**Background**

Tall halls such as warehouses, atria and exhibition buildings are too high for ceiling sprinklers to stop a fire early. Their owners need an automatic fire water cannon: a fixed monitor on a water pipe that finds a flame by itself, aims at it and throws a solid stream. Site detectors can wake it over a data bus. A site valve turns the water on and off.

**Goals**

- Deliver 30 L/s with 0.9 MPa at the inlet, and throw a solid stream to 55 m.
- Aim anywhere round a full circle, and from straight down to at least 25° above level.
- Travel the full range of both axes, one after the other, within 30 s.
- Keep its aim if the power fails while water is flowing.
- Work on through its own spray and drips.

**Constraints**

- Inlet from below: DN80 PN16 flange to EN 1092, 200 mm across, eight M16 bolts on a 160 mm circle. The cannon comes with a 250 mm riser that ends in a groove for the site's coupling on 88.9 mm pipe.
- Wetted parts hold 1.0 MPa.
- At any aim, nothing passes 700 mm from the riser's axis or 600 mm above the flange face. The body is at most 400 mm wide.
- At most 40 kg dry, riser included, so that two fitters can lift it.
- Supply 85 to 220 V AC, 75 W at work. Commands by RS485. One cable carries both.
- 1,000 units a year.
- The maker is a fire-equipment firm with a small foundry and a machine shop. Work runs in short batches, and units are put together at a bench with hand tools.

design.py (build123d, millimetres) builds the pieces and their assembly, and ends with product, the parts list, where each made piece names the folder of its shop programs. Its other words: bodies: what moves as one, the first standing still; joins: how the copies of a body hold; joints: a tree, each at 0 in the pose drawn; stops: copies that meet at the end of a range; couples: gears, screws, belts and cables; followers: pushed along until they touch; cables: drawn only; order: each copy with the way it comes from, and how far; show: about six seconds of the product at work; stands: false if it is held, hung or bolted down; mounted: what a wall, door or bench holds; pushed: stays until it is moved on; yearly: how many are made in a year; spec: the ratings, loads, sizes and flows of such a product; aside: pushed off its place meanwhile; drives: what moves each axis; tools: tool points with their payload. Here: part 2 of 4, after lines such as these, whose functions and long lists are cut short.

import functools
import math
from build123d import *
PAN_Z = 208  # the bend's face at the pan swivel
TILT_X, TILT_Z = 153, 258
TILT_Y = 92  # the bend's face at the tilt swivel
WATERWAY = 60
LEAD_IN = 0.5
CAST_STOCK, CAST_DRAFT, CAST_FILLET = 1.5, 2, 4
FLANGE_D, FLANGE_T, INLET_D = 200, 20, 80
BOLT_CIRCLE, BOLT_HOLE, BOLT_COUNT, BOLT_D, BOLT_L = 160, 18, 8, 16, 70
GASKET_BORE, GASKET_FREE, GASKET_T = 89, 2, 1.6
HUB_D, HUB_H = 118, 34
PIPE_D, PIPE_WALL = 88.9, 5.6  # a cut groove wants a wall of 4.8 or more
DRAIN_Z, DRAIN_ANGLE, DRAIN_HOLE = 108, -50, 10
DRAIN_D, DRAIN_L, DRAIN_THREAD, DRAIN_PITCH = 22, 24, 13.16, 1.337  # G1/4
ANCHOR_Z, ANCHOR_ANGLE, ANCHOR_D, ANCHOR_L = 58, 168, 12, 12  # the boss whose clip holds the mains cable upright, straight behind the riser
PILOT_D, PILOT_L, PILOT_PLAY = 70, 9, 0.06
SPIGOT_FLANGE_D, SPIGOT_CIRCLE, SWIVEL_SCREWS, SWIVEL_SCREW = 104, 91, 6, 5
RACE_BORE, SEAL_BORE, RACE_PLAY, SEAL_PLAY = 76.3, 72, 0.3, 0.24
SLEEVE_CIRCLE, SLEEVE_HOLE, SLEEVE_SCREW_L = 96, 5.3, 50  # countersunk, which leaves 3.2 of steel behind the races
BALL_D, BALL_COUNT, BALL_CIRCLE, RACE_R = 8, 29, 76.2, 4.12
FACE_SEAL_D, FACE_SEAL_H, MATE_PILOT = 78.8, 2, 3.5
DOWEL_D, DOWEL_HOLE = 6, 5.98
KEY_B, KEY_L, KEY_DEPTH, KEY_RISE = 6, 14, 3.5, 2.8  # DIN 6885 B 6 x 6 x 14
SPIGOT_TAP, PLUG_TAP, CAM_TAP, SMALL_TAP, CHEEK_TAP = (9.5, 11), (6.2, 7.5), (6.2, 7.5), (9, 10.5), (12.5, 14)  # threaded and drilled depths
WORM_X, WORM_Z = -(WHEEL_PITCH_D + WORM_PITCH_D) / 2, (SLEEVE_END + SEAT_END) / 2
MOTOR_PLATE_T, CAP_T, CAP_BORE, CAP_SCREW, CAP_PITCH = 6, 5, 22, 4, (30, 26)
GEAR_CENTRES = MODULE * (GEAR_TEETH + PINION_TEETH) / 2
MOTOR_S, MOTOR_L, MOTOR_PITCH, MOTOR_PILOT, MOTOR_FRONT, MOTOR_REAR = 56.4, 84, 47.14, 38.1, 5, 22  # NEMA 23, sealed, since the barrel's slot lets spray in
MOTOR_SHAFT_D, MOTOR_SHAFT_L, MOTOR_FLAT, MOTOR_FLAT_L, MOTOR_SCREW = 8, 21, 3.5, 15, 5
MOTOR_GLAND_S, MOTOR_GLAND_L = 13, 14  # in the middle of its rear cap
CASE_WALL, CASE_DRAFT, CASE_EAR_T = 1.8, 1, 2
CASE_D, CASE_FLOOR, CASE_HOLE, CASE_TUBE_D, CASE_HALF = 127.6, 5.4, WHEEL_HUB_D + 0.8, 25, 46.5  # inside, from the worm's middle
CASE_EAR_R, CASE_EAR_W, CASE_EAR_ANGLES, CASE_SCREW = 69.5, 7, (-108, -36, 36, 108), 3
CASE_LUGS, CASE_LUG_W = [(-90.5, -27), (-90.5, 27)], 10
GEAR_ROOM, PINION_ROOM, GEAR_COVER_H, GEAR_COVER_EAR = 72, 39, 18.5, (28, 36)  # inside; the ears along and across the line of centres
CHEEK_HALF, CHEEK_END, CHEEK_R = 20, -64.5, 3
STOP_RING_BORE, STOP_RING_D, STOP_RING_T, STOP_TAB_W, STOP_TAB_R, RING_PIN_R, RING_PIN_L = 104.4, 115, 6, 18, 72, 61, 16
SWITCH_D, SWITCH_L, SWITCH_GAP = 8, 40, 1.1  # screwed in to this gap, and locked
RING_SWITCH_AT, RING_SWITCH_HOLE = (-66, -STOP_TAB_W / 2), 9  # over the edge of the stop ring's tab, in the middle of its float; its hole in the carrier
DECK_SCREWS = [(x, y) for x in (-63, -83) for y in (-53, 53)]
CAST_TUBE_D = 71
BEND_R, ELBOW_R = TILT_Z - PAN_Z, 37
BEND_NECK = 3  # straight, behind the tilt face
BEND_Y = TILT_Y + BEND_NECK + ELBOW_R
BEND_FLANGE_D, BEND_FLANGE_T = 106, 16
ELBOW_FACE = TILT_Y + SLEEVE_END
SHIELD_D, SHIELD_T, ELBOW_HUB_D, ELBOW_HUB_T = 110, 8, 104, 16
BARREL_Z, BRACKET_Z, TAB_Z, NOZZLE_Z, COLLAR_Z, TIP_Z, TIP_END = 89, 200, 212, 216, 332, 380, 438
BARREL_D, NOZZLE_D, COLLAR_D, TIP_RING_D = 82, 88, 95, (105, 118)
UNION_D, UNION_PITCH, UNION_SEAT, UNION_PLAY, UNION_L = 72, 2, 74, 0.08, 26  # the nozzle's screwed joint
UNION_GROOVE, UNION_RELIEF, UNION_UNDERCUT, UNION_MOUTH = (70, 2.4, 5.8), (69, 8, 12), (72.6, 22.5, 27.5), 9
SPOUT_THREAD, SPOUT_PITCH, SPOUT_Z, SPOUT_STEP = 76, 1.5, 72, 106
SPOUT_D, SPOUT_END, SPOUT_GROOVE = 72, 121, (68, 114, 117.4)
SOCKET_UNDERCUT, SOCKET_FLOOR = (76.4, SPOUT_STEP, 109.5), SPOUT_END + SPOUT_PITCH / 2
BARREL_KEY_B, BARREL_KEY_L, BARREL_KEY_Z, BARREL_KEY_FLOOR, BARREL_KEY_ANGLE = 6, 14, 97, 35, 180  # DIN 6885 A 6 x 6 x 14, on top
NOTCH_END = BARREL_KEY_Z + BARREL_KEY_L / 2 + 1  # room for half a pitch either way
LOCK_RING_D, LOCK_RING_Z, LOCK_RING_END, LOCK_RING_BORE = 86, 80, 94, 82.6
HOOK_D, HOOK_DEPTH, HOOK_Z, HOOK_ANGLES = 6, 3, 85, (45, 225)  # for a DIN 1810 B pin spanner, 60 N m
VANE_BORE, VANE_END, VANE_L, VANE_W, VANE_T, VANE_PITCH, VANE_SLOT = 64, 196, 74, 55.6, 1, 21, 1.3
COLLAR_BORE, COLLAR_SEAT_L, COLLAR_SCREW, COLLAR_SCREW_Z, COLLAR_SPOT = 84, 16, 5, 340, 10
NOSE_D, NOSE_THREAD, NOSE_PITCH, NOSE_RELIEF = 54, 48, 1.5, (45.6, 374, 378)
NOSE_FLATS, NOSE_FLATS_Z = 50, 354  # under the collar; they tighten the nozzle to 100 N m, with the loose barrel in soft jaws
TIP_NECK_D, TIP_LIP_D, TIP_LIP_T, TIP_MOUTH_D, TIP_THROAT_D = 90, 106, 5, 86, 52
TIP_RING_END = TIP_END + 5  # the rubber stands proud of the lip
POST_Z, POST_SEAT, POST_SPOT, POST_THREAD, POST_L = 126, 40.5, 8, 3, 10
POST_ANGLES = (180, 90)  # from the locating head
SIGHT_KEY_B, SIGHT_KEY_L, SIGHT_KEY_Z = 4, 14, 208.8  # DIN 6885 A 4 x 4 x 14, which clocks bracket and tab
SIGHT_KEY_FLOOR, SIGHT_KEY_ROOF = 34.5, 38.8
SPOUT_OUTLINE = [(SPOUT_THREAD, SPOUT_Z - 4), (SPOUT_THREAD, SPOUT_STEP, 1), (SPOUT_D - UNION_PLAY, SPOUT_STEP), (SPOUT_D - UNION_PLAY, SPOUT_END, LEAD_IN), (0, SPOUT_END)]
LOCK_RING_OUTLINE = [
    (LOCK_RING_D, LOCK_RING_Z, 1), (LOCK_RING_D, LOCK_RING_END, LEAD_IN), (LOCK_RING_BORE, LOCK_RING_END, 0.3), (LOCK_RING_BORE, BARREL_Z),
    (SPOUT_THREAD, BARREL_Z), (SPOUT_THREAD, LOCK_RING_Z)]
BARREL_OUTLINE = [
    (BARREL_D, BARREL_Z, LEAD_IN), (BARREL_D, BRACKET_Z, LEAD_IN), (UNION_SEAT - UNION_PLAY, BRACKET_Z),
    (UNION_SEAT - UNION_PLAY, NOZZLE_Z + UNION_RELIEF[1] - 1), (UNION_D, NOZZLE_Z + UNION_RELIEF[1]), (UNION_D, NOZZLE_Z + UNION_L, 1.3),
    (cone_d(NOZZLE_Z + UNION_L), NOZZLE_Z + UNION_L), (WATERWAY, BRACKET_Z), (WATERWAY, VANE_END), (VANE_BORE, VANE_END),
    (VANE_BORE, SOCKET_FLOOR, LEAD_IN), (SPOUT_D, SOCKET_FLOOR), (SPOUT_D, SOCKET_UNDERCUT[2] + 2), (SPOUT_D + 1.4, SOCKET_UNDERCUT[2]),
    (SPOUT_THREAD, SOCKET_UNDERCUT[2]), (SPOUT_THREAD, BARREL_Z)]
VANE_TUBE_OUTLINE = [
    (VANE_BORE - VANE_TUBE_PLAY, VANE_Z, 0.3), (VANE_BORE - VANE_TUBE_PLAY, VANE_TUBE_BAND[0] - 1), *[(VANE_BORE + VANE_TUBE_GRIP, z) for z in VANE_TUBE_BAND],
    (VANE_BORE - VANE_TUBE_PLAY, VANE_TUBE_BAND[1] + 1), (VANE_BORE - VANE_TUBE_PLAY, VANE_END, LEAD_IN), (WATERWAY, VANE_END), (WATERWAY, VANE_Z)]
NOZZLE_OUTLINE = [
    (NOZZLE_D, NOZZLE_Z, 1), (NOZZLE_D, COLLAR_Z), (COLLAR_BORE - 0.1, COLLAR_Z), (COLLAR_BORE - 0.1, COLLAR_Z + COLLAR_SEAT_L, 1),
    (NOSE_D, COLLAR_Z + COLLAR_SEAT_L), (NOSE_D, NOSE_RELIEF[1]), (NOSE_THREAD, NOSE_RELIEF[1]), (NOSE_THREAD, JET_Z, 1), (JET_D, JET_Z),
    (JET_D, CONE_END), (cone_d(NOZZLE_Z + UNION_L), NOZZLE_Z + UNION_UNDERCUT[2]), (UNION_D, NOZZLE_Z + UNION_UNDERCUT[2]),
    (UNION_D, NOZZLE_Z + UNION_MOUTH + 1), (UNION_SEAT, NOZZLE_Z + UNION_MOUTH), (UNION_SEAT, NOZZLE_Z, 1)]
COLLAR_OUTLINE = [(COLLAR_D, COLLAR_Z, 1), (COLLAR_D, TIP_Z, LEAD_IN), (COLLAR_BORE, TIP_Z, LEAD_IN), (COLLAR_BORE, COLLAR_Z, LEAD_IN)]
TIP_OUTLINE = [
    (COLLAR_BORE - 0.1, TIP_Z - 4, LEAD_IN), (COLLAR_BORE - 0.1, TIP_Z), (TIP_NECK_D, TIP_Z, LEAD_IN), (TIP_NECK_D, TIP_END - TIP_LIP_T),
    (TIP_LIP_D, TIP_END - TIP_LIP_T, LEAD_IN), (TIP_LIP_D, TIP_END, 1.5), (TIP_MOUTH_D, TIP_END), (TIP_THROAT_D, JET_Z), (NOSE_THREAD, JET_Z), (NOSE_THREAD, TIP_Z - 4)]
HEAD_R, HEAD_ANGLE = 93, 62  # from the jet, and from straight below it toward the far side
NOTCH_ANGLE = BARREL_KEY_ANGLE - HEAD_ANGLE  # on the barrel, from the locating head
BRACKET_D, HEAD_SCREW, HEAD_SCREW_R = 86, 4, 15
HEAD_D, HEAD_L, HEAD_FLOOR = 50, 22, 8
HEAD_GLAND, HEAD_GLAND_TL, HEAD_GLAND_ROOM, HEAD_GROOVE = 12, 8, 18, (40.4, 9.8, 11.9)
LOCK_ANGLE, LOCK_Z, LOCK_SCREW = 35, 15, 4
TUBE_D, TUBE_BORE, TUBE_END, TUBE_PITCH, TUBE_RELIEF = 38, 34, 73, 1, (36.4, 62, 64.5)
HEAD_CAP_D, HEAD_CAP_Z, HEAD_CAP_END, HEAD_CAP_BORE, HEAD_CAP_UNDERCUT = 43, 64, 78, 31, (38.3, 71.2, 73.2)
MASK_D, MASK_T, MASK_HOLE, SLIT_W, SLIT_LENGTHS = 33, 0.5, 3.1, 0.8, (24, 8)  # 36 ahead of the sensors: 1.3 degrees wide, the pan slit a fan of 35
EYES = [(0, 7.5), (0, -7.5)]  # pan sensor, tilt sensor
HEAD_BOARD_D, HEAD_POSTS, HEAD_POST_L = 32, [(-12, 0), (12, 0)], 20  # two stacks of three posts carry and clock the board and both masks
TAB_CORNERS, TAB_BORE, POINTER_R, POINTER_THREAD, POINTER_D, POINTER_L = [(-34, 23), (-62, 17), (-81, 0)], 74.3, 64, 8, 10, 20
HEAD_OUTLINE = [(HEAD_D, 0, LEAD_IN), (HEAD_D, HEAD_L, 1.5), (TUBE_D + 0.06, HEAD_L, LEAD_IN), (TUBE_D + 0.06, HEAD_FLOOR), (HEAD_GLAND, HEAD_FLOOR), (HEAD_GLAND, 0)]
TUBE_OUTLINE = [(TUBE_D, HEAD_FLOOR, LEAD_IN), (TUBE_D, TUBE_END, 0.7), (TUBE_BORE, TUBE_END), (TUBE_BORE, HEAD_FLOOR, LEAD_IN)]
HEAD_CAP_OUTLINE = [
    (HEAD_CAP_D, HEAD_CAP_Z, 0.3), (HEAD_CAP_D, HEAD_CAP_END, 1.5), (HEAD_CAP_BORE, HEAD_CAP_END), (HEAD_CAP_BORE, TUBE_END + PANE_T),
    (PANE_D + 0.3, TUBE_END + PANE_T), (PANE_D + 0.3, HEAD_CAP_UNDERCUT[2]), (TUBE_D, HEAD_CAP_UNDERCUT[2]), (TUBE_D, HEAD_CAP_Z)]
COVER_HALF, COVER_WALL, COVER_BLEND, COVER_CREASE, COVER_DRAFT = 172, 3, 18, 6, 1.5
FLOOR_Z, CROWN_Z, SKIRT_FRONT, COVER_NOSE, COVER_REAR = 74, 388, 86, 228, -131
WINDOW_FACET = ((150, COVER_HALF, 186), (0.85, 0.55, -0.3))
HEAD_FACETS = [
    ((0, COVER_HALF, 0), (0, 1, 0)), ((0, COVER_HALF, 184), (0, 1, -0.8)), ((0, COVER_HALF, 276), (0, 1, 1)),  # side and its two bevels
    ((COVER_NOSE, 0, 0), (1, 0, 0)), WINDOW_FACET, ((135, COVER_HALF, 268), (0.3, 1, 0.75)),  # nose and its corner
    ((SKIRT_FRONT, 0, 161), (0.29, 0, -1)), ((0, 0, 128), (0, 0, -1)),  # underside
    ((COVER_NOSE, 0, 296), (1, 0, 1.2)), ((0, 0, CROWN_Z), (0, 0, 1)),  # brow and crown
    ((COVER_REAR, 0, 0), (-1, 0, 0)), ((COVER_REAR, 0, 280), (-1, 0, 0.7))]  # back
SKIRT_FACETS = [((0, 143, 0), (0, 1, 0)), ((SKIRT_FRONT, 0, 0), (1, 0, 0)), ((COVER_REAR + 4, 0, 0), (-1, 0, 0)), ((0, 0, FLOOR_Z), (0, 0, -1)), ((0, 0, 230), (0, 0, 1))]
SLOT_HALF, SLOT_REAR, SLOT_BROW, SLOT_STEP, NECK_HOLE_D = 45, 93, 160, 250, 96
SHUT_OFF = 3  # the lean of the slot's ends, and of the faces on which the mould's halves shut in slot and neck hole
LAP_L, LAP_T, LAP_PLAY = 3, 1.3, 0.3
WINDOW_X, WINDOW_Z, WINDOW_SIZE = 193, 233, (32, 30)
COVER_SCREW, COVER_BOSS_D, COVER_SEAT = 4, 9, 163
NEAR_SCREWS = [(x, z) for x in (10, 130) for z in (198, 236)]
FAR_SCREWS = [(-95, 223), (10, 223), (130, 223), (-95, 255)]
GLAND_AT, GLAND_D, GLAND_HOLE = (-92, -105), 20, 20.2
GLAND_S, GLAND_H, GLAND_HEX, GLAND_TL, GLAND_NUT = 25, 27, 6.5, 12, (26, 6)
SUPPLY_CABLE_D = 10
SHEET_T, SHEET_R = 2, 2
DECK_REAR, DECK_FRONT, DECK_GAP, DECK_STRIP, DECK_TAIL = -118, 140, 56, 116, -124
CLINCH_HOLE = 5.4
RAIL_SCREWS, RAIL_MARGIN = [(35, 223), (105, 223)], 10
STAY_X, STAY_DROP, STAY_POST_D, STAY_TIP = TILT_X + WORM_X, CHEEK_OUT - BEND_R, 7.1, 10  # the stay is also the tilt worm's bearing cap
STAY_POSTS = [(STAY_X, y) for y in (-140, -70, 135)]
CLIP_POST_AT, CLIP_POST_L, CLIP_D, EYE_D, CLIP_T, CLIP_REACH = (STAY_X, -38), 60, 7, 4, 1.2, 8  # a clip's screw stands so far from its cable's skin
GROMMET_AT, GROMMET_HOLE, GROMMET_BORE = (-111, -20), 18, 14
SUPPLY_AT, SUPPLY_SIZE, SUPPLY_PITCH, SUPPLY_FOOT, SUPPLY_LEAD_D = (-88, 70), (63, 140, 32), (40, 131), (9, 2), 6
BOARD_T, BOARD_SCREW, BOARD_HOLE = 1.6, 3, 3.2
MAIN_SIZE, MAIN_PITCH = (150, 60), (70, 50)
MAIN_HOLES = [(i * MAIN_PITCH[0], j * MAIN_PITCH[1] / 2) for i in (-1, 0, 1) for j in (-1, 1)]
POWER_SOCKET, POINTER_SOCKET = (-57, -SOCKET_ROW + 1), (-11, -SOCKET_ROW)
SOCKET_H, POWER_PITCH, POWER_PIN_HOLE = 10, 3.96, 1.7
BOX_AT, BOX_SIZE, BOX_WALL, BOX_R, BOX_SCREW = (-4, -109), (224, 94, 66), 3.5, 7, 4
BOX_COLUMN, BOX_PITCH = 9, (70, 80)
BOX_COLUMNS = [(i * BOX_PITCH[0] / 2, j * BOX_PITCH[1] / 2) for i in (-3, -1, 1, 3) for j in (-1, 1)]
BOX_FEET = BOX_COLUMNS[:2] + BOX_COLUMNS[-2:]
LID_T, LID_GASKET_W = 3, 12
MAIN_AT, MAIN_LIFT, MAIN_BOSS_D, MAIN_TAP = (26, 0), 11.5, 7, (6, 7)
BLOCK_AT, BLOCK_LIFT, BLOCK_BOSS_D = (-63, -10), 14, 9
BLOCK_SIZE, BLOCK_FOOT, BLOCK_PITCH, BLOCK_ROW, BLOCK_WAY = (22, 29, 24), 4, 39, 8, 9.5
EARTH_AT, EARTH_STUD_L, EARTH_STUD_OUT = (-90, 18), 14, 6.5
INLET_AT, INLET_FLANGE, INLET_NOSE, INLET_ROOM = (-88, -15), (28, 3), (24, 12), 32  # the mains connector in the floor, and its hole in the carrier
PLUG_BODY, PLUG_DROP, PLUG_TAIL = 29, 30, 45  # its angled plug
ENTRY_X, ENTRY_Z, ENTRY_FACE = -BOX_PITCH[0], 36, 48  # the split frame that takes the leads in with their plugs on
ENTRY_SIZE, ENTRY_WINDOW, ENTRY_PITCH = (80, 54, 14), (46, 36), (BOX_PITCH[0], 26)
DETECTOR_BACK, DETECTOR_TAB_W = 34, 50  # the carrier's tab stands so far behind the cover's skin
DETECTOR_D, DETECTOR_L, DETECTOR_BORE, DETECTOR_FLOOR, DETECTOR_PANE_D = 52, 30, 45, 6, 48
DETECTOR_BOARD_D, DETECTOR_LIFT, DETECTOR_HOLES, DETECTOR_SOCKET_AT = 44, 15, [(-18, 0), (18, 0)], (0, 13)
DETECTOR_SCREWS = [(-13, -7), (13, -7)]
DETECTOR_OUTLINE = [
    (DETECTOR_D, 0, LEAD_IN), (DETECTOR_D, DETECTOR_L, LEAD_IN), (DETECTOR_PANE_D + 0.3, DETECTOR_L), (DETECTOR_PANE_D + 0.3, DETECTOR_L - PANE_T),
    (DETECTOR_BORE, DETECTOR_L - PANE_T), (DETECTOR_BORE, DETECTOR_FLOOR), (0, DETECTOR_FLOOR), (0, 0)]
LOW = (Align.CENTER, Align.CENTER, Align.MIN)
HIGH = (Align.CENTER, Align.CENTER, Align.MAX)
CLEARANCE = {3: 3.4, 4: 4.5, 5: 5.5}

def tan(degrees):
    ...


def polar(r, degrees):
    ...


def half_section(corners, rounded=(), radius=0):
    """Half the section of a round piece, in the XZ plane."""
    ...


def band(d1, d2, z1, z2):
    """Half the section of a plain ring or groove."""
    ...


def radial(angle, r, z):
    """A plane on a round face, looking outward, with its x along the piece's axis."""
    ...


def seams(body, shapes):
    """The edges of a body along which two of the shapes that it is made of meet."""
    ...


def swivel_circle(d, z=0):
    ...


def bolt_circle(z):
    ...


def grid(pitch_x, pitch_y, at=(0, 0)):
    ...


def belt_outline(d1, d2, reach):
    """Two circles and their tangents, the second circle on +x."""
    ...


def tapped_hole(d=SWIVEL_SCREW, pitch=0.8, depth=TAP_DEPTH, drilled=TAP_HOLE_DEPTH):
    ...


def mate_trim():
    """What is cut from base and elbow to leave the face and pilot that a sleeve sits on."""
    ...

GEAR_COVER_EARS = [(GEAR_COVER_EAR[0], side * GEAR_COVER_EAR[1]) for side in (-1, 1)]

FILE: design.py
def gear_room(grown):
    """The room round gear and pinion, grown by so much; the pinion lies on +x."""
    with BuildPart() as room:
        extrude(belt_outline(GEAR_ROOM + 2 * grown, PINION_ROOM + 2 * grown, GEAR_CENTRES), GEAR_COVER_H + grown, dir=(0, 0, 1), taper=CASE_DRAFT)
        fillet(room.edges().group_by(Axis.Z)[-1], 1 + grown)
    return room.part


def make_gear_cover():
    along, across = GEAR_COVER_EAR
    with BuildPart() as cover:
        with BuildSketch():
            with Locations((along, 0)):
                SlotCenterToCenter(2 * across, CASE_LUG_W, 90)
            with Locations(*GEAR_COVER_EARS):
                Circle(CLEARANCE[CAP_SCREW] / 2, mode=Mode.SUBTRACT)
        extrude(amount=CASE_EAR_T)
        add(gear_room(CASE_WALL))
        add(gear_room(0), mode=Mode.SUBTRACT)
    return cover.part


CASE_EARS = [polar(CASE_EAR_R, angle) for angle in CASE_EAR_ANGLES]


def worm_room(grown, half):
    """The room round wheel and worm on one side of their middle plane, grown by so much."""
    d, height, r = CASE_D + 2 * grown, CASE_FLOOR + grown, CASE_TUBE_D / 2 + grown
    corner = (d - 2 * height * tan(CASE_DRAFT), height)
    with BuildPart() as room:
        with BuildSketch():
            with Locations((WORM_X, 0)):
                Rectangle(4 * r, 2 * half)
        extrude(amount=2 * r, taper=CASE_DRAFT)
        with Locations(Location((WORM_X, 0, 0), (90, 0, 0))):
            Cylinder(r, 3 * half, mode=Mode.INTERSECT)
        revolve(half_section([(0, 0), (d, 0), corner, (0, height)], [corner], 0.4 + grown), Axis.Z)
    return room.part


def make_worm_case():
    """One of two like halves, which close round the wheel's hub and end at the housing's cheeks."""
    with BuildPart() as case:
        with BuildSketch():
            with Locations(*[Location(polar(CASE_EAR_R - CASE_EAR_W / 2, angle), angle) for angle in CASE_EAR_ANGLES]):
                SlotCenterToCenter(CASE_EAR_W, CASE_EAR_W)
            with Locations(*[(x + CASE_LUG_W / 2, y) for x, y in CASE_LUGS]):
                SlotCenterToCenter(CASE_LUG_W, CASE_LUG_W)
            for spots, screw in ((CASE_EARS, CASE_SCREW), (CASE_LUGS, CAP_SCREW)):
                with Locations(*spots):
                    Circle(CLEARANCE[screw] / 2, mode=Mode.SUBTRACT)
        extrude(amount=CASE_EAR_T)
        add(worm_room(CASE_WALL, CASE_HALF))
        add(worm_room(0, CASE_HALF + 2), mode=Mode.SUBTRACT)
        Hole(CASE_HOLE / 2)
    return case.part


def stop_ring_outline():
    with BuildSketch() as outline:
        Circle(STOP_RING_D / 2)
        with Locations((-STOP_TAB_R / 2, 0)):
            RectangleRounded(STOP_TAB_R, STOP_TAB_W, 2)
    return outline.sketch


def make_stop_ring():
    with BuildPart() as ring:
        extrude(stop_ring_outline(), STOP_RING_T)
        Hole(STOP_RING_BORE / 2)
        with Locations((-RING_PIN_R, 0)):
            Hole(DOWEL_HOLE / 2)
    return ring.part


# ---- Waterway

def tube_along(path, d):
    with BuildPart() as tube:
        with BuildSketch(Plane(path @ 0, z_dir=path % 0)):
            Circle(d / 2)
        sweep(path=path)
    return tube.part


def bend_path(beyond=0):
    """The bend's centre line, from the pan face round the far cheek to the tilt face."""
    r = BEND_R
    with BuildLine() as path:
        TangentArc((0, 0, 0), (0, r, r), tangent=(0, 0, 1))
        Line((0, r, r), (0, BEND_Y - r, r))
        TangentArc((0, BEND_Y - r, r), (r, BEND_Y, r), tangent=(0, 1, 0))
        Line((r, BEND_Y, r), (TILT_X - ELBOW_R, BEND_Y, r))
        TangentArc((TILT_X - ELBOW_R, BEND_Y, r), (TILT_X, TILT_Y + BEND_NECK, r), tangent=(1, 0, 0))
        Line((TILT_X, TILT_Y + BEND_NECK, r), (TILT_X, TILT_Y - beyond, r))
        if beyond:
            Line((0, 0, -beyond), (0, 0, 0))
    return path.wire()


BEND_ENDS = [Pos(0, 0, 0), Pos(TILT_X, TILT_Y, BEND_R) * Rot(-90, 0, 0)]


def bend_body():
    """The bend's outside, with stock on both faces."""
    lean = BEND_FLANGE_D / 2 * tan(CAST_DRAFT)
    corners = [(0, -CAST_STOCK - lean), (BEND_FLANGE_D, -CAST_STOCK + 0.5), (BEND_FLANGE_D, BEND_FLANGE_T), (0, BEND_FLANGE_T + 2 * lean)]
    with BuildPart() as flange:
        revolve(half_section(corners, corners[2:3], 2), Axis.Z)
    shapes = [tube_along(bend_path(), CAST_TUBE_D), *[end * flange.part for end in BEND_ENDS]]
    with BuildPart() as body:
        add(shapes)
        fillet(seams(body, shapes), CAST_FILLET)
    return body.part


def make_bend():
    with BuildPart() as bend:
        add(bend_body())
        add(tube_along(bend_path(10), WATERWAY), mode=Mode.SUBTRACT)
        with Locations(*BEND_ENDS):
            Cylinder(BEND_FLANGE_D / 2 + 1, 5, align=HIGH, mode=Mode.SUBTRACT)
            Cylinder(PILOT_D / 2, PILOT_L + 0.5, align=LOW, mode=Mode.SUBTRACT)
            Cone(PILOT_D / 2 + 1, PILOT_D / 2, 1, align=LOW, mode=Mode.SUBTRACT)
            with Locations(*[place * Rot(180, 0, 0) for place in swivel_circle(SPIGOT_CIRCLE)]):
                add(tapped_hole(SWIVEL_SCREW, 0.8, *SPIGOT_TAP), mode=Mode.SUBTRACT)
    return bend.part


ELBOW_END = Plane((0, ELBOW_FACE, 0), x_dir=(0, 0, 1), z_dir=(0, 1, 0)).location


def elbow_path(inlet, outlet):
    with BuildLine() as path:
        Line((0, inlet, 0), (0, ELBOW_R, 0))
        TangentArc((0, ELBOW_R, 0), (0, 0, ELBOW_R), tangent=(0, -1, 0))
        Line((0, 0, ELBOW_R), (0, 0, outlet))
    return path.wire()


def elbow_body():
    """The elbow's outside, with stock on its face and spout. Its face runs out to the flange's rim, and keeps the worm wheel on its seat."""
    top, nose, boss, land = MATE_PILOT + CAST_STOCK, SPOUT_END + CAST_STOCK, SPOUT_THREAD + 2 * CAST_STOCK, SPOUT_D + 2 * CAST_STOCK
    flange = [(0, -ELBOW_HUB_T - 7), (ELBOW_HUB_D, -ELBOW_HUB_T), (SHIELD_D, -SHIELD_T), (SHIELD_D, CAST_STOCK + 0.5), (SEAL_BORE + 6, CAST_STOCK + 2), (SEAL_BORE + 4, top), (0, top + 4.5)]
    spout = [(0, SPOUT_Z - 10), (CAST_TUBE_D - 2, SPOUT_Z - 10), (boss, SPOUT_Z), (boss, SPOUT_STEP + 1), (land, SPOUT_STEP + 3), (land, nose), (0, nose + 4.5)]
    with BuildPart() as disc:
        revolve(half_section(flange, flange[1:3], 3), Axis.Z)
    shapes = [tube_along(elbow_path(ELBOW_FACE, SPOUT_Z), CAST_TUBE_D), ELBOW_END * disc.part]
    with BuildPart() as body:
        add(shapes)
        fillet(seams(body, shapes), CAST_FILLET)
        revolve(half_section(spout, spout[2:3], 4), Axis.Z)
    return body.part


def make_elbow():
    beyond = SPOUT_END + 10
    with BuildPart() as elbow:
        add(elbow_body())
        add(tube_along(elbow_path(ELBOW_FACE + 10, beyond), WATERWAY), mode=Mode.SUBTRACT)
        revolve(half_section([(LOCK_RING_D, SPOUT_OUTLINE[0][1]), *SPOUT_OUTLINE, (0, beyond), (LOCK_RING_D, beyond)]), Axis.Z, mode=Mode.SUBTRACT)
        revolve(band(SPOUT_D + 1, *SPOUT_GROOVE), Axis.Z, mode=Mode.SUBTRACT)
        with BuildSketch(radial(BARREL_KEY_ANGLE, BARREL_KEY_FLOOR, BARREL_KEY_Z)):
            SlotOverall(BARREL_KEY_L, BARREL_KEY_B)
        extrude(amount=BARREL_KEY_B, mode=Mode.SUBTRACT)
        with Locations(ELBOW_END):
            add(mate_trim(), mode=Mode.SUBTRACT)
            with Locations(*swivel_circle(SLEEVE_CIRCLE)):
                add(tapped_hole(), mode=Mode.SUBTRACT)
    return elbow.part


def make_lock_ring():
    with BuildPart() as ring:
        revolve(half_section(LOCK_RING_OUTLINE), Axis.Z)
        with Locations(*[radial(angle, LOCK_RING_D / 2, HOOK_Z) for angle in HOOK_ANGLES]):
            Hole(HOOK_D / 2, HOOK_DEPTH)
    return ring.part


def make_barrel():
    with BuildPart() as barrel:
        revolve(half_section(BARREL_OUTLINE), Axis.Z)
        for d, start, end in (UNION_GROOVE, UNION_RELIEF):
            revolve(band(UNION_SEAT + 1, d, NOZZLE_Z + start, NOZZLE_Z + end), Axis.Z, mode=Mode.SUBTRACT)
        revolve(band(SPOUT_THREAD - 1, *SOCKET_UNDERCUT), Axis.Z, mode=Mode.SUBTRACT)
        with BuildSketch(radial(NOTCH_ANGLE, BARREL_D / 2, BARREL_Z)):
            SlotOverall(2 * (NOTCH_END - BARREL_Z), BARREL_KEY_B)  # open at the mouth
        extrude(amount=-BARREL_KEY_B, mode=Mode.SUBTRACT)
        with Locations(*[radial(angle, POST_SEAT, POST_Z) for angle in POST_ANGLES]):
            Cylinder(POST_SPOT / 2, 2, align=LOW, mode=Mode.SUBTRACT)
            add(tapped_hole(POST_THREAD, 0.5, 4.8, 5.6), mode=Mode.SUBTRACT)
        with BuildSketch(radial(0, SIGHT_KEY_FLOOR, SIGHT_KEY_Z)):
            SlotOverall(SIGHT_KEY_L, SIGHT_KEY_B)
        extrude(amount=SIGHT_KEY_B, mode=Mode.SUBTRACT)
    return barrel.part


def make_vane_tube():
    with BuildPart() as tube:
        revolve(half_section(VANE_TUBE_OUTLINE), Axis.Z)
    return tube.part


def vane_outline():
    with BuildSketch() as outline:
        Rectangle(VANE_W, VANE_L)
        with Locations(*[(side * VANE_PITCH / 2, -0.1) for side in (-1, 1)]):
            Rectangle(VANE_SLOT, VANE_L, align=(Align.CENTER, Align.MIN), mode=Mode.SUBTRACT)
    return outline.sketch


def make_vane():
    with BuildPart() as vane:
        extrude(vane_outline(), VANE_T / 2, both=True)
    return vane.part


def make_nozzle():
    with BuildPart() as nozzle:
        revolve(half_section(NOZZLE_OUTLINE), Axis.Z)
        revolve(band(UNION_D - 1, UNION_UNDERCUT[0], *[NOZZLE_Z + z for z in UNION_UNDERCUT[1:]]), Axis.Z, mode=Mode.SUBTRACT)
        revolve(band(NOSE_THREAD + 1, *NOSE_RELIEF), Axis.Z, mode=Mode.SUBTRACT)
        with Locations(*[radial(angle, COLLAR_BORE / 2, COLLAR_SCREW_Z) for angle in (0, 180)]):
            add(tapped_hole(), mode=Mode.SUBTRACT)
        with Locations(*[radial(angle, NOSE_FLATS / 2, NOSE_FLATS_Z) for angle in (0, 180)]):
            Box(NOSE_D, NOSE_D, 5, align=(Align.MIN, Align.CENTER, Align.MIN), mode=Mode.SUBTRACT)
    return nozzle.part


def make_collar():
    with BuildPart() as collar:
        revolve(half_section(COLLAR_OUTLINE), Axis.Z)
        with Locations(*[radial(angle, COLLAR_D / 2 - 0.5, COLLAR_SCREW_Z) for angle in (0, 180)]):
            Cylinder(COLLAR_SPOT / 2, 2, align=LOW, mode=Mode.SUBTRACT)
            Hole(CLEARANCE[COLLAR_SCREW] / 2, 8)
    return collar.part


def make_nozzle_tip():
    with BuildPart() as tip:
        revolve(half_section(TIP_OUTLINE), Axis.Z)
    return tip.part


TIP_RING_OUTLINE = [(TIP_RING_D[0], TIP_Z), (TIP_RING_D[1], TIP_RING_END), (TIP_LIP_D + 0.8, TIP_RING_END), (TIP_LIP_D, TIP_END - TIP_LIP_T), (TIP_NECK_D, TIP_END - TIP_LIP_T), (TIP_NECK_D, TIP_Z)]


def make_tip_ring():
    with BuildPart() as ring:
        revolve(half_section(TIP_RING_OUTLINE, TIP_RING_OUTLINE[:2], 2), Axis.Z)
    return ring.part


# ---- Locating head and pointer

def bracket_outline():
    return belt_outline(BRACKET_D, HEAD_D, HEAD_R)


def sight_keyway(width):
    with BuildSketch() as keyway:
        Rectangle(SIGHT_KEY_ROOF, width, align=(Align.MIN, Align.CENTER))
    return keyway.sketch


def make_head_bracket():
    thickness = TAB_Z - BRACKET_Z
    with BuildPart() as bracket:
        extrude(bracket_outline(), thickness, dir=(0, 0, 1))
        with Locations(Rot(180, 0, 0)):
            CounterSinkHole(UNION_SEAT / 2, UNION_SEAT / 2 + LEAD_IN, thickness, 90)
            with Locations((HEAD_R, 0)):
                Hole(HEAD_GLAND_ROOM / 2)
                with Locations((0, -HEAD_SCREW_R), (0, HEAD_SCREW_R)):
                    CounterSinkHole(CLEARANCE[HEAD_SCREW] / 2, 1.12 * HEAD_SCREW, thickness, 90)
        extrude(sight_keyway(SIGHT_KEY_B), thickness, mode=Mode.SUBTRACT)
    return bracket.part


def tab_outline():
    with BuildSketch() as outline:
        Circle(BRACKET_D / 2)
        Polygon(*TAB_CORNERS, *[(x, -y) for x, y in TAB_CORNERS[-2::-1]], align=None)
        fillet([v for v in outline.vertices() if v.X < -BRACKET_D / 2 - 1], 4)
    return outline.sketch


def make_pointer_tab():
    with BuildPart() as tab:
        extrude(tab_outline(), NOZZLE_Z - TAB_Z)
        Hole(TAB_BORE / 2)
        with Locations((-POINTER_R, 0)):
            Hole(POINTER_THREAD / 2 + 0.2)
        extrude(sight_keyway(SIGHT_KEY_B + 0.2), NOZZLE_Z - TAB_Z, mode=Mode.SUBTRACT)
    return tab.part


HEAD_SCREWS = [polar(HEAD_SCREW_R, HEAD_ANGLE + side * 90) for side in (-1, 1)]


def make_head_body():
    with BuildPart() as body:
        revolve(half_section(HEAD_OUTLINE), Axis.Z)
        revolve(band(TUBE_D - 1, *HEAD_GROOVE), Axis.Z, mode=Mode.SUBTRACT)
        with Locations(*HEAD_SCREWS):
            Hole(HEAD_SCREW / 2, HEAD_FLOOR)
        with Locations(*HEAD_POSTS):
            Hole(BOARD_SCREW / 2, HEAD_FLOOR)
        with Locations(radial(LOCK_ANGLE, HEAD_D / 2, LOCK_Z)):
            Hole(LOCK_SCREW / 2, (HEAD_D - TUBE_D) / 2 + 1)
    return body.part


def make_head_tube():
    with BuildPart() as tube:
        revolve(half_section(TUBE_OUTLINE), Axis.Z)
        revolve(band(TUBE_D + 1, *TUBE_RELIEF), Axis.Z, mode=Mode.SUBTRACT)
    return tube.part


def make_head_cap():
    with BuildPart() as cap:
        revolve(half_section(HEAD_CAP_OUTLINE), Axis.Z)
        revolve(band(TUBE_D - 1, *HEAD_CAP_UNDERCUT), Axis.Z, mode=Mode.SUBTRACT)
    return cap.part


def make_slit_mask():
    with BuildPart() as mask:
        with BuildSketch():
            Circle(MASK_D / 2)
            with Locations(*HEAD_POSTS):
                Circle(MASK_HOLE / 2, mode=Mode.SUBTRACT)
            for eye, length, turn in zip(EYES, SLIT_LENGTHS, (0, 90)):
                with Locations(eye):
                    Rectangle(length, SLIT_W, turn, mode=Mode.SUBTRACT)
        extrude(amount=MASK_T)
    return mask.part


# ---- Cover

def blended_hull(facets, inset, draft=COVER_DRAFT):
    """A convex body inside its facets, every edge blended; those that run across the cover get the mould's draft."""
    with BuildPart() as hull:
        with Locations((0, 170, 250)):
            Box(800, 400, 700)
        for point, (x, y, z) in facets:
            normal = Vector(x, y or math.hypot(x, z) * tan(draft), z).normalized()
            split(bisect_by=Plane(Vector(point) - normal * COVER_BLEND, z_dir=normal), keep=Keep.BOTTOM)
        offset(amount=COVER_BLEND - inset)
    return hull.part


@functools.cache
def cover_body(inset):
    """Head and skirt of the far half as one solid, so far inside the skin; it runs on past the seam."""
    head, skirt = blended_hull(HEAD_FACETS, inset), blended_hull(SKIRT_FACETS, inset)
    with BuildPart() as body:
        add([head, skirt])
        split(bisect_by=Plane.XZ.offset(10), keep=Keep.BOTTOM)
        fillet(seams(body, [head, skirt]), COVER_CREASE + inset)
    return body.part


def across(start, end):
    """The room between two planes across the cover."""
    with BuildPart() as slab:
        with Locations((0, (start + end) / 2, 250)):
            Box(800, abs(end - start), 700)
    return slab.part


def cover_openings():
    """The barrel's slot and the neck's hole, through both halves."""
    lean = SLOT_HALF * tan(SHUT_OFF)
    with BuildPart() as openings:
        for rear, low, high in ((SLOT_REAR, 120, SLOT_STEP), (SLOT_BROW, SLOT_STEP, 400)):
            with BuildSketch(Plane.XY.offset(low)):
                Polygon((rear, 0), (rear + lean, -SLOT_HALF), (300, -SLOT_HALF), (300, SLOT_HALF), (rear + lean, SLOT_HALF), align=None)
            extrude(amount=high - low)
        with Locations((0, 0, FLOOR_Z)):
            Cylinder(NECK_HOLE_D / 2, 20)
    return openings.part


def cover_bosses(screws, side):
    tall = COVER_HALF - COVER_WALL - COVER_SEAT
    root = (COVER_BOSS_D + 0.4, tall)
    with BuildPart() as boss:
        revolve(half_section([(0, 0), (COVER_BOSS_D, 0), root, (COVER_BOSS_D + 3, tall + 0.1), (COVER_BOSS_D + 3, tall + 1), (0, tall + 1)], [root], 1), Axis.Z)
    with BuildPart() as bosses:
        with Locations(*[Plane((x, side * COVER_SEAT, z), z_dir=(0, side, 0)) for x, z in screws]):
            add(boss.part)
    return bosses.part


def cover_holes(screws, side):
    with BuildPart() as holes:
        with Locations(*[Plane((x, side * COVER_SEAT, z), z_dir=(0, side, 0)) for x, z in screws]):
            Cone(CLEARANCE[COVER_SCREW] / 2 + 0.1, CLEARANCE[COVER_SCREW] / 2, COVER_HALF - COVER_SEAT, align=LOW)
    return holes.part


def window_plane():
    """On the near half's corner facet, at the window's middle, with y upward."""
    (x, y, z), (nx, ny, nz) = WINDOW_FACET
    out = y - (nx * (WINDOW_X - x) + nz * (WINDOW_Z - z)) / ny
    return Plane((WINDOW_X, -out, WINDOW_Z), x_dir=(ny, nx, 0), z_dir=(nx, -ny, nz))

def window_opening():
    """The window's hole runs along the mould's pull and widens inward."""
    plane, run = window_plane(), Vector(0, 1 / abs(window_plane().z_dir.Y), 0)
    with BuildPart() as opening:
        for depth, more in ((-1, 0), (COVER_WALL + 1, 0.6)):
            with BuildSketch(Plane(plane.origin + run * depth, plane.x_dir, plane.z_dir)):
                RectangleRounded(WINDOW_SIZE[0] + 2 * more, WINDOW_SIZE[1] + 2 * more, 4 + more)
        loft()
    return opening.part


def gland_frame():
    return Plane((*GLAND_AT, FLOOR_Z - GLAND_AT[1] * tan(COVER_DRAFT)), x_dir=(1, 0, 0), z_dir=(0, -tan(COVER_DRAFT), -1)).location


def lap_room():
    """The far half's rim is thinned from inside, to take the near half's lip."""
    return cover_body(COVER_WALL - LAP_T - LAP_PLAY) & across(-5, LAP_L + LAP_PLAY)


def lap_lip():
    return (cover_body(COVER_WALL - LAP_T) & across(0, LAP_L)) - cover_body(COVER_WALL)


def make_far_cover():
    with BuildPart() as cover:
        add(cover_body(0) & across(0, 200))
        add(cover_body(COVER_WALL), mode=Mode.SUBTRACT)
        add(lap_room(), mode=Mode.SUBTRACT)
        add(cover_openings(), mode=Mode.SUBTRACT)
        add(cover_bosses(FAR_SCREWS, 1))
        add(cover_holes(FAR_SCREWS, 1), mode=Mode.SUBTRACT)
    return cover.part


def near_moulding():
    with BuildPart() as cover:
        add(mirror((cover_body(0) & across(0, 200)) - cover_body(COVER_WALL), Plane.XZ, mode=Mode.PRIVATE))
        add(lap_lip())
        add(cover_openings(), mode=Mode.SUBTRACT)
        add(window_opening(), mode=Mode.SUBTRACT)
        add(cover_bosses(NEAR_SCREWS, -1))
        add(cover_holes(NEAR_SCREWS, -1), mode=Mode.SUBTRACT)
    return cover.part


def make_near_cover():
    with BuildPart() as cover:
        add(near_moulding())
        with Locations(gland_frame()):
            Hole(GLAND_HOLE / 2, 2 * COVER_WALL)
    return cover.part


# ---- Carrier and boards

def flange_plane(start, end, angle):
    """The outer face of a flange that is bent up at the deck's edge from start to end; y = 0 where its flat begins."""
    along = (Vector(end) - Vector(start)).normalized()
    out, up, r = Vector(0, 0, 1).cross(along), Vector(0, 0, 1), SHEET_R + SHEET_T
    cos, sin = polar(1, angle)
    return Plane(Vector(start) + out * r * sin + up * r * (1 - cos), x_dir=along, z_dir=up * cos - out * sin)


def carrier_flanges():
    """Far flange, near flange and detector tab: the deck's edge, the angle, the corners and the holes (x, y, d)."""
    length, foot = DECK_FRONT - DECK_REAR, PAN_Z + SHEET_R + SHEET_T
    far, near = COVER_SEAT - SHEET_R - SHEET_T, SHEET_R + 2 * SHEET_T - COVER_SEAT
    window = window_plane().offset(-DETECTOR_BACK)
    angle = math.degrees(math.acos(-window.z_dir.Z))
    cos, sin = polar(SHEET_R + SHEET_T, angle)
    rise = (window.origin.Z - foot + cos) / window.y_dir.Z
    middle = window.origin - window.y_dir * rise - window.x_dir.cross(Vector(0, 0, 1)) * sin
    ends = [(p.X, p.Y) for p in (middle + window.x_dir * side * DETECTOR_TAB_W / 2 for side in (1, -1))]
    return [
        ((DECK_REAR, far), (DECK_FRONT, far), 90, [(0, 0), (length, 0), (length, 21), (80, 21), (45, 53), (0, 53)], [(x - DECK_REAR, z - foot, CLINCH_HOLE) for x, z in FAR_SCREWS]),
        ((DECK_FRONT, near), (DECK_REAR, near), 90, [(0, 0), (length, 0), (length, 19), (0, 19)], [(DECK_FRONT - x, z - foot, CLINCH_HOLE) for x, z in RAIL_SCREWS]),
        (*ends, angle, [(0, 0), (DETECTOR_TAB_W, 0), (DETECTOR_TAB_W, rise + 2), (0, rise + 2)], [(DETECTOR_TAB_W / 2 + x, rise + y, CLEARANCE[4]) for x, y in DETECTOR_SCREWS])]


def deck_corners():
    far, near, tab = carrier_flanges()
    return [near[1], near[0], (DECK_FRONT, tab[1][1] - 8), tab[1], tab[0], (DECK_FRONT, -DECK_GAP), (-DECK_GAP, -DECK_GAP), (-DECK_GAP, DECK_GAP),
            (15, DECK_GAP), (45, DECK_STRIP), (DECK_FRONT, DECK_STRIP), far[1], far[0],
            *[(x, GROMMET_AT[1] + y) for x, y in ((DECK_REAR, 20), (DECK_TAIL, 10), (DECK_TAIL, -10), (DECK_REAR, -20))]]


def shifted(spots, by):
    return [(x + by[0], y + by[1]) for x, y in spots]


MAIN_POSTS = shifted(MAIN_HOLES, MAIN_AT)
BLOCK_SCREWS = shifted([(0, -BLOCK_PITCH / 2), (0, BLOCK_PITCH / 2)], BLOCK_AT)
SUPPLY_POSTS = grid(*SUPPLY_PITCH, SUPPLY_AT)
DECK_HOLES = [(*at, d) for spots, d in (
    (DECK_SCREWS, CLEARANCE[5]), (shifted(BOX_FEET, BOX_AT), CLEARANCE[BOX_SCREW]), (shifted([INLET_AT], BOX_AT), INLET_ROOM),
    (STAY_POSTS + SUPPLY_POSTS, STAY_POST_D), ([GROMMET_AT], GROMMET_HOLE), ([RING_SWITCH_AT], RING_SWITCH_HOLE)) for at in spots]


def drilled_outline(corners, holes):
    with BuildSketch() as outline:
        Polygon(*corners, align=None)
        for x, y, d in holes:
            with Locations((x, y)):
                Circle(d / 2, mode=Mode.SUBTRACT)
    return outline.sketch


def make_carrier():
    with BuildPart() as carrier:
        extrude(drilled_outline(deck_corners(), DECK_HOLES), SHEET_T, dir=(0, 0, 1))
        for start, end, angle, corners, holes in carrier_flanges():
            plane = flange_plane(start, end, angle)
            edge = Face(Wire.make_polygon([(*start, 0), (*end, 0), (*end, SHEET_T), (*start, SHEET_T)]))
            revolve(edge, Axis((*start, SHEET_T + SHEET_R), plane.x_dir), angle)
            extrude(plane * drilled_outline(corners, holes), SHEET_T, dir=plane.z_dir)
    return carrier.part


def make_carrier_stay():
    worm_y = TILT_Y + WORM_Z
    edge = [(STAY_TIP, STAY_POSTS[0][1] - STAY_TIP), (CHEEK_HALF, worm_y - 30), (CHEEK_HALF, worm_y + 30), (STAY_TIP, STAY_POSTS[-1][1] + STAY_TIP)]
    with BuildPart() as stay:
        with BuildSketch() as outline:
            Polygon(*[(STAY_X + side * x, y) for side in (1, -1) for x, y in edge[::side]], align=None)
            fillet(outline.vertices(), 6)
        extrude(amount=CAP_T)
        with Locations((STAY_X, worm_y)):
            Hole(CAP_BORE / 2)
        with Locations(*grid(*CAP_PITCH, (STAY_X, worm_y)), *STAY_POSTS, CLIP_POST_AT):
            Hole(CLEARANCE[CAP_SCREW] / 2)
    return stay.part


def make_cover_rail():
    xs, zs = zip(*NEAR_SCREWS)
    with BuildPart() as rail:
        with BuildSketch():
            with Locations(((min(xs) + max(xs)) / 2, (min(zs) + max(zs)) / 2)):
                RectangleRounded(max(xs) - min(xs) + 2 * RAIL_MARGIN, max(zs) - min(zs) + 2 * RAIL_MARGIN, 6)
        extrude(amount=SHEET_T)
        with Locations(*NEAR_SCREWS):
            Hole(CLINCH_HOLE / 2)
        with Locations(*RAIL_SCREWS):
            Hole(CLEARANCE[COVER_SCREW] / 2)
    return rail.part


BOX_RIM = Plane.XY.offset(BOX_SIZE[2] + CAST_STOCK)
ENTRY_PAD = Plane((ENTRY_X, ENTRY_FACE, ENTRY_Z), x_dir=(-1, 0, 0), z_dir=(0, 1, 0))  # x rearward, y upward


def box_outside():
    """The box as it leaves the die, with stock on rim, underside and the entry frame's pad."""
    length, width, height = BOX_SIZE
    deep = height + 2 * CAST_STOCK
    with BuildPart() as outside:
        with BuildSketch(BOX_RIM):
            RectangleRounded(length, width, BOX_R)
        extrude(amount=-deep, taper=CAST_DRAFT)
        with BuildSketch(BOX_RIM):
            with Locations((ENTRY_X, ENTRY_FACE + 1 + deep * tan(CAST_DRAFT))):
                RectangleRounded(ENTRY_SIZE[0] + 2, 20, 3, align=(Align.CENTER, Align.MAX))
        extrude(amount=-deep, taper=CAST_DRAFT)
    return outside.part


def box_room():
    """The inside, between eight columns and over the bosses for board, terminal block and earth stud."""
    length, width, height = BOX_SIZE
    with BuildPart() as room:
        with BuildSketch(BOX_RIM) as mouth:
            Rectangle(length - 2 * BOX_WALL, width - 2 * BOX_WALL)
            with Locations(*BOX_COLUMNS):
                Rectangle(BOX_COLUMN, BOX_COLUMN, mode=Mode.SUBTRACT)
            fillet(mouth.vertices(), 3.9)
        extrude(amount=BOX_WALL - height - CAST_STOCK, taper=CAST_DRAFT)
        fillet(room.edges().group_by(Axis.Z)[0], 1.5)
        for spots, d, lift in ((MAIN_POSTS, MAIN_BOSS_D, MAIN_LIFT), ([*BLOCK_SCREWS, EARTH_AT], BLOCK_BOSS_D, BLOCK_LIFT)):
            with Locations(*spots):
                Cone(d / 2 + lift * tan(2 * CAST_DRAFT), d / 2, lift, align=LOW, mode=Mode.SUBTRACT)
    return room.part


def make_electronics_box():
    length, width, height = BOX_SIZE
    small = tapped_hole(BOX_SCREW, 0.7, *SMALL_TAP)
    with BuildPart() as box:
        add(box_outside())
        add(box_room(), mode=Mode.SUBTRACT)
        Box(2 * length, 2 * ENTRY_FACE, height, align=LOW, mode=Mode.INTERSECT)
        with BuildSketch(ENTRY_PAD):
            RectangleRounded(*ENTRY_WINDOW, 5)
        extrude(amount=-2 * BOX_WALL - 1, mode=Mode.SUBTRACT)
        with Locations(INLET_AT):
            Cylinder(GLAND_HOLE / 2, BOX_WALL + 1, align=LOW, mode=Mode.SUBTRACT)
        with Locations(*[(x, y, height) for x, y in BOX_COLUMNS], *[Location((x, y, 0), (180, 0, 0)) for x, y in BOX_FEET],
                       *[ENTRY_PAD.location * Pos(at) for at in grid(*ENTRY_PITCH)], *[(x, y, BLOCK_LIFT) for x, y in (*BLOCK_SCREWS, EARTH_AT)]):
            add(small, mode=Mode.SUBTRACT)
        with Locations(*[(x, y, MAIN_LIFT) for x, y in MAIN_POSTS]):
            add(tapped_hole(BOARD_SCREW, 0.5, *MAIN_TAP), mode=Mode.SUBTRACT)
    return box.part


def lid_outline():
    with BuildSketch() as outline:
        RectangleRounded(*BOX_SIZE[:2], BOX_R)
        with Locations(*BOX_COLUMNS):
            Circle(CLEARANCE[BOX_SCREW] / 2, mode=Mode.SUBTRACT)
    return outline.sketch


def make_box_lid():
    with BuildPart() as lid:
        extrude(lid_outline(), LID_T)
    return lid.part


def make_lid_gasket():
    with BuildPart() as gasket:
        with BuildSketch():
            add(lid_outline())
            RectangleRounded(*[size - 2 * LID_GASKET_W for size in BOX_SIZE[:2]], BOX_R, mode=Mode.SUBTRACT)
        extrude(amount=GASKET_FREE)
    return gasket.part


def make_detector_case():
    with BuildPart() as case:
        revolve(half_section(DETECTOR_OUTLINE), Axis.Z)
        for spots, d in ((DETECTOR_HOLES, BOARD_SCREW), (DETECTOR_SCREWS, BOX_SCREW), ([DETECTOR_SOCKET_AT], HEAD_GLAND)):
            with Locations(*spots):
                Cylinder(d / 2, DETECTOR_FLOOR, align=LOW, mode=Mode.SUBTRACT)
    return case.part


def make_main_board():
    with BuildPart() as board:
        Box(*MAIN_SIZE, BOARD_T, align=LOW)
        with Locations(*MAIN_HOLES):
            Hole(BOARD_HOLE / 2)
        with Locations(POWER_SOCKET):
            with GridLocations(POWER_PITCH, 0, 2, 1):
                Hole(POWER_PIN_HOLE / 2)
    return board.part


def round_board(d, holes):
    with BuildPart() as board:
        Cylinder(d / 2, BOARD_T, align=LOW)
        with Locations(*holes):
            Hole(BOARD_HOLE / 2)
    return board.part


def make_detector_board():
    return round_board(DETECTOR_BOARD_D, DETECTOR_HOLES)


def make_head_board():
    return round_board(HEAD_BOARD_D, HEAD_POSTS)


# ---- Bought parts

KEY_SIZE = {3: 2.5, 4: 3, 5: 4}
CAP_HEAD = {3: 5.5, 4: 7, 5: 8.5}
NUT_SIZE = {3: (5.5, 2.4), 4: (7, 3.2), 8: (13, 4), 16: (24, 14.8)}


def hexagon(flats, z):
    with BuildSketch(Plane.XY.offset(z)) as outline:
        RegularPolygon(flats / 2, 6, major_radius=False)
    return outline.sketch


def socket_screw(head, d, length, key, top, depth):
    with BuildPart() as screw:
        revolve(half_section([(0, -length), (d, -length, 0.1 * d), *head, (0, top)]), Axis.Z)
        extrude(hexagon(key, top), -depth, mode=Mode.SUBTRACT)
    return screw.part


def make_cap_screw(d, length):
    return socket_screw([(d, 0), (CAP_HEAD[d], 0), (CAP_HEAD[d], d, 0.08 * d)], d, length, KEY_SIZE[d], d, 0.55 * d)


def make_button_screw(d, length):
    return socket_screw([(d, 0), (1.9 * d, 0), (1.9 * d, 0.08 * d), (1.55 * d, 0.35 * d), (0.85 * d, 0.55 * d)], d, length, 0.6 * d, 0.55 * d, 0.33 * d)


def make_countersunk_screw(d, length):
    return socket_screw([(d, -0.62 * d), (2.24 * d, 0)], d, length, 0.6 * d, 0, 0.44 * d)


def make_set_screw(d, length):
    return socket_screw([(d, 0)], d, length, d / 2, 0, 0.39 * length)


def make_nut(d):
    flats, height = NUT_SIZE[d]
    with BuildPart() as nut:
        extrude(hexagon(flats, 0), height)
        revolve(half_section([(d, 0), (1.16 * flats, 0, 0.07 * flats), (1.16 * flats, height, 0.07 * flats), (d, height)]), Axis.Z, mode=Mode.INTERSECT)
    return nut.part


def make_flange_bolt():
    flats, height = NUT_SIZE[BOLT_D][0], 10
    with BuildPart() as bolt:
        extrude(hexagon(flats, 0), height)
        revolve(half_section([(0, 0), (1.16 * flats, 0), (1.16 * flats, height, 1.5), (0, height)]), Axis.Z, mode=Mode.INTERSECT)
        revolve(half_section([(0, -BOLT_L), (BOLT_D, -BOLT_L, 0.6), (BOLT_D, 0), (0, 0)]), Axis.Z)
    return bolt.part


def make_ring(bore, outside, height):
    with BuildPart() as ring:
        revolve(band(bore, outside, 0, height), Axis.Z)
    return ring.part


def make_o_ring(bore, cord):
    with BuildPart() as ring:
        Torus((bore + cord) / 2, cord / 2)
    return ring.part


def make_ball():
    with BuildPart() as ball:
        Sphere(BALL_D / 2)
    return ball.part


def make_dowel(length):
    with BuildPart() as dowel:
        revolve(half_section([(0, 0), (DOWEL_D - 0.6, 0), (DOWEL_D, 1.2), (DOWEL_D, length, 0.4), (0, length)]), Axis.Z)
    return dowel.part


def make_key():
    with BuildPart() as key:
        Box(KEY_L, KEY_B, KEY_B, align=LOW)
        chamfer(key.edges().filter_by(Axis.X), 0.3)
    return key.part


def make_round_ended_key(width, length):
    with BuildPart() as key:
        with BuildSketch():
            SlotOverall(length, width)
        extrude(amount=width)
    return key.part


def make_grease_nipple():
    with BuildPart() as nipple:
        revolve(half_section([(0, -5.5), (6, -5.5, 0.6), (6, 3), (4.9, 4.4), (4.9, 5.8), (6.5, 6.8), (6.5, 7.9), (3.2, 10.5), (0, 10.5)]), Axis.Z)
        extrude(hexagon(7, 0), 3)
    return nipple.part


def make_relief_valve():
    with BuildPart() as valve:  # its sprung cap shut
        revolve(half_section([(0, -5.5), (6, -5.5, 0.6), (6, 6), (4, 6), (4, 6.5), (6, 6.5), (6, 8, 0.6), (0, 8)]), Axis.Z)
        extrude(hexagon(7, 0), 4)
    return valve.part


def make_companion_flange():
    with BuildPart() as flange:
        revolve(half_section([(PIPE_D, 0), (FLANGE_D, 0, 1), (FLANGE_D, -FLANGE_T, 1),
                              (HUB_D, -FLANGE_T), (HUB_D - 4, -HUB_H, 1.5), (PIPE_D, -HUB_H)]), Axis.Z)
        with Locations(*bolt_circle(0)):
            Hole(BOLT_HOLE / 2)
    return flange.part


def make_gasket():
    with BuildPart() as gasket:
        revolve(band(GASKET_BORE, FLANGE_D - 2, 0, GASKET_FREE), Axis.Z)
        with Locations(*bolt_circle(0)):
            Hole(BOLT_HOLE / 2)
    return gasket.part


def saddled(corners):
    """A round fitting, hollowed to sit on the riser."""
    with BuildPart() as fitting:
        revolve(half_section(corners), Axis.Z)
        with Locations((0, 0, -PIPE_D / 2)):
            Cylinder(PIPE_D / 2, PIPE_D, rotation=(0, 90, 0), mode=Mode.SUBTRACT)
    return fitting.part


def make_drain_socket():
    return saddled([(DRAIN_HOLE, -3), (DRAIN_D, -3), (DRAIN_D, DRAIN_L, 1), (DRAIN_THREAD, DRAIN_L), (DRAIN_THREAD, DRAIN_L - 14), (DRAIN_HOLE, DRAIN_L - 14)])


def make_anchor_boss():
    return saddled([(0, -3), (ANCHOR_D, -3), (ANCHOR_D, ANCHOR_L, 0.5), (CAP_SCREW, ANCHOR_L), (CAP_SCREW, ANCHOR_L - 9), (0, ANCHOR_L - 9)])


def make_drain_plug():
    with BuildPart() as plug:
        revolve(half_section([(0, -11), (DRAIN_THREAD, -11, 0.8), (DRAIN_THREAD, 0), (0, 0)]), Axis.Z)
        extrude(hexagon(17, 0), 8)
    return plug.part


def motor_block(top, tall):
    """A length of the motor behind its flange, with room for the screw heads."""
    with BuildPart() as block:
        with Locations((0, 0, top)):
            Box(MOTOR_S, MOTOR_S, tall, align=HIGH)
        with Locations((0, 0, top - tall / 2)):
            with PolarLocations(MOTOR_PITCH / math.sqrt(2), 4, 45):
                Cylinder(4.8, tall, mode=Mode.SUBTRACT)
                Box(MOTOR_S, 9.6, tall, align=(Align.MIN, Align.CENTER, Align.CENTER), mode=Mode.SUBTRACT)
    return block.part


def make_motor():
    with BuildPart() as motor:
        Box(MOTOR_S, MOTOR_S, MOTOR_FRONT, align=HIGH)
        chamfer(motor.edges().filter_by(Axis.Z), 4)
        Cylinder(MOTOR_PILOT / 2, 1.6, align=LOW)
        with Locations(*grid(MOTOR_PITCH, MOTOR_PITCH)):
            Hole(MOTOR_SCREW / 2 + 0.05)
        add(motor_block(-MOTOR_FRONT, MOTOR_L - MOTOR_FRONT))
        Hole(MOTOR_SHAFT_D / 2 + 0.04, MOTOR_L - MOTOR_REAR)
        extrude(hexagon(MOTOR_GLAND_S, -MOTOR_L), -MOTOR_GLAND_L / 2)
        with Locations((0, 0, -MOTOR_L)):
            Cylinder(MOTOR_GLAND_S / 2 - 1, MOTOR_GLAND_L, align=HIGH)
        fillet(motor.edges().sort_by(Axis.Z)[0], 3)
    return motor.part


def make_motor_shaft():
    low = MOTOR_REAR - MOTOR_L + 0.1
    with BuildPart() as shaft:
        revolve(half_section([(0, low), (MOTOR_SHAFT_D, low), (MOTOR_SHAFT_D, MOTOR_SHAFT_L, 0.5), (0, MOTOR_SHAFT_L)]), Axis.Z)
        with Locations((MOTOR_FLAT, 0, MOTOR_SHAFT_L)):
            Box(2, MOTOR_SHAFT_D, MOTOR_FLAT_L, align=(Align.MIN, Align.CENTER, Align.MAX), mode=Mode.SUBTRACT)
    return shaft.part


def make_limit_switch():
    with BuildPart() as switch:  # its face at z = 0
        revolve(half_section([(0, 0), (SWITCH_D, 0, 0.5), (SWITCH_D, SWITCH_L - 3), (5, SWITCH_L - 3), (4, SWITCH_L), (0, SWITCH_L)]), Axis.Z)
    return switch.part


def make_pointer():
    with BuildPart() as pointer:
        revolve(half_section([(0, -10), (POINTER_THREAD, -10, 0.5), (POINTER_THREAD, 0), (POINTER_D, 0), (POINTER_D, POINTER_L, 1), (5, POINTER_L), (5, POINTER_L - 1), (0, POINTER_L - 1)]), Axis.Z)
    return pointer.part


def make_standoff(d, length, stud):
    with BuildPart() as standoff:
        extrude(hexagon(d + 2.5, 0), length)
        Cylinder(d / 2, stud, align=HIGH)
        with Locations((0, 0, length)):
            Hole(d / 2, 6)
    return standoff.part


def make_clip_post():
    with BuildPart() as post:
        extrude(hexagon(7, 0), CLIP_POST_L)
        with Locations(Pos(0, 0, CLIP_POST_L), FLIP):
            Hole(CAP_SCREW / 2, 10)
    return post.part


def clip_centre(d):
    """Where the cable of a P-clip lies; it runs along y."""
    return -CLIP_REACH - d / 2, 0, CLIP_T + d / 2


def make_cable_clip(d, screw):
    x, _, z = clip_centre(d)
    with BuildPart() as clip:  # closed, its screw on the z axis
        with BuildSketch(Plane.XZ):
            with Locations((x, 0)):
                Rectangle(5 - x, 2 * CLIP_T, align=Align.MIN)
            with Locations((x, z)):
                Circle(z)
                Circle(d / 2, mode=Mode.SUBTRACT)
        extrude(amount=5, both=True)
        Hole(screw / 2 + 0.2)
    return clip.part


def cable_gland(d, thread_l, flats, hexagon_h, height, cable):
    with BuildPart() as gland:
        dome = (0.95 * flats, height)
        revolve(half_section([(0, -thread_l), (d, -thread_l, 0.7), (d, hexagon_h + 1), (0.95 * flats, hexagon_h + 1), dome, (0, height)], [dome], 0.24 * flats), Axis.Z)
        extrude(hexagon(flats, 0), hexagon_h)
        extrude(hexagon(flats, hexagon_h + 1), 0.35 * height)
        Hole(cable / 2)
    return gland.part


def make_supply_gland():
    return cable_gland(GLAND_D, GLAND_TL, GLAND_S, GLAND_HEX, GLAND_H, SUPPLY_CABLE_D + 0.4)


def make_head_gland():
    return cable_gland(HEAD_GLAND, HEAD_GLAND_TL, 15, 5, 21, 4.4)


def make_gland_nut():
    with BuildPart() as nut:
        extrude(hexagon(GLAND_NUT[0], 0), GLAND_NUT[1])
        Hole(GLAND_D / 2)
    return nut.part


def make_mains_inlet():
    (flange_d, flange_t), (nose_d, nose_l) = INLET_FLANGE, INLET_NOSE
    with BuildPart() as inlet:  # its flange seals on z = 0
        revolve(half_section([(0, -flange_t - nose_l), (nose_d, -flange_t - nose_l, 0.8), (nose_d, -flange_t), (flange_d, -flange_t), (flange_d, 0),
                              (GLAND_D, 0), (GLAND_D, GLAND_TL, 0.7), (0, GLAND_TL)]), Axis.Z)
    return inlet.part


def make_mains_plug():
    nose_d, nose_l = INLET_NOSE
    with BuildPart() as plug:  # its ring's mouth at z = 0, its cable along +x
        revolve(half_section([(nose_d, 0), (PLUG_BODY, 0, 1), (PLUG_BODY, -nose_l - 4, 1), (nose_d, -nose_l - 4), (nose_d, -PLUG_DROP - 12, 3),
                              (0, -PLUG_DROP - 12), (0, -nose_l - 1), (nose_d - 2, -nose_l - 1), (nose_d - 2, -nose_l), (nose_d, -nose_l)]), Axis.Z)
        with Locations(radial(0, 0, -PLUG_DROP)):
            Cylinder(9.5, PLUG_TAIL, align=LOW)
            extrude(radial(0, PLUG_TAIL - 14, -PLUG_DROP) * hexagon(21, 0), 10)
    return plug.part
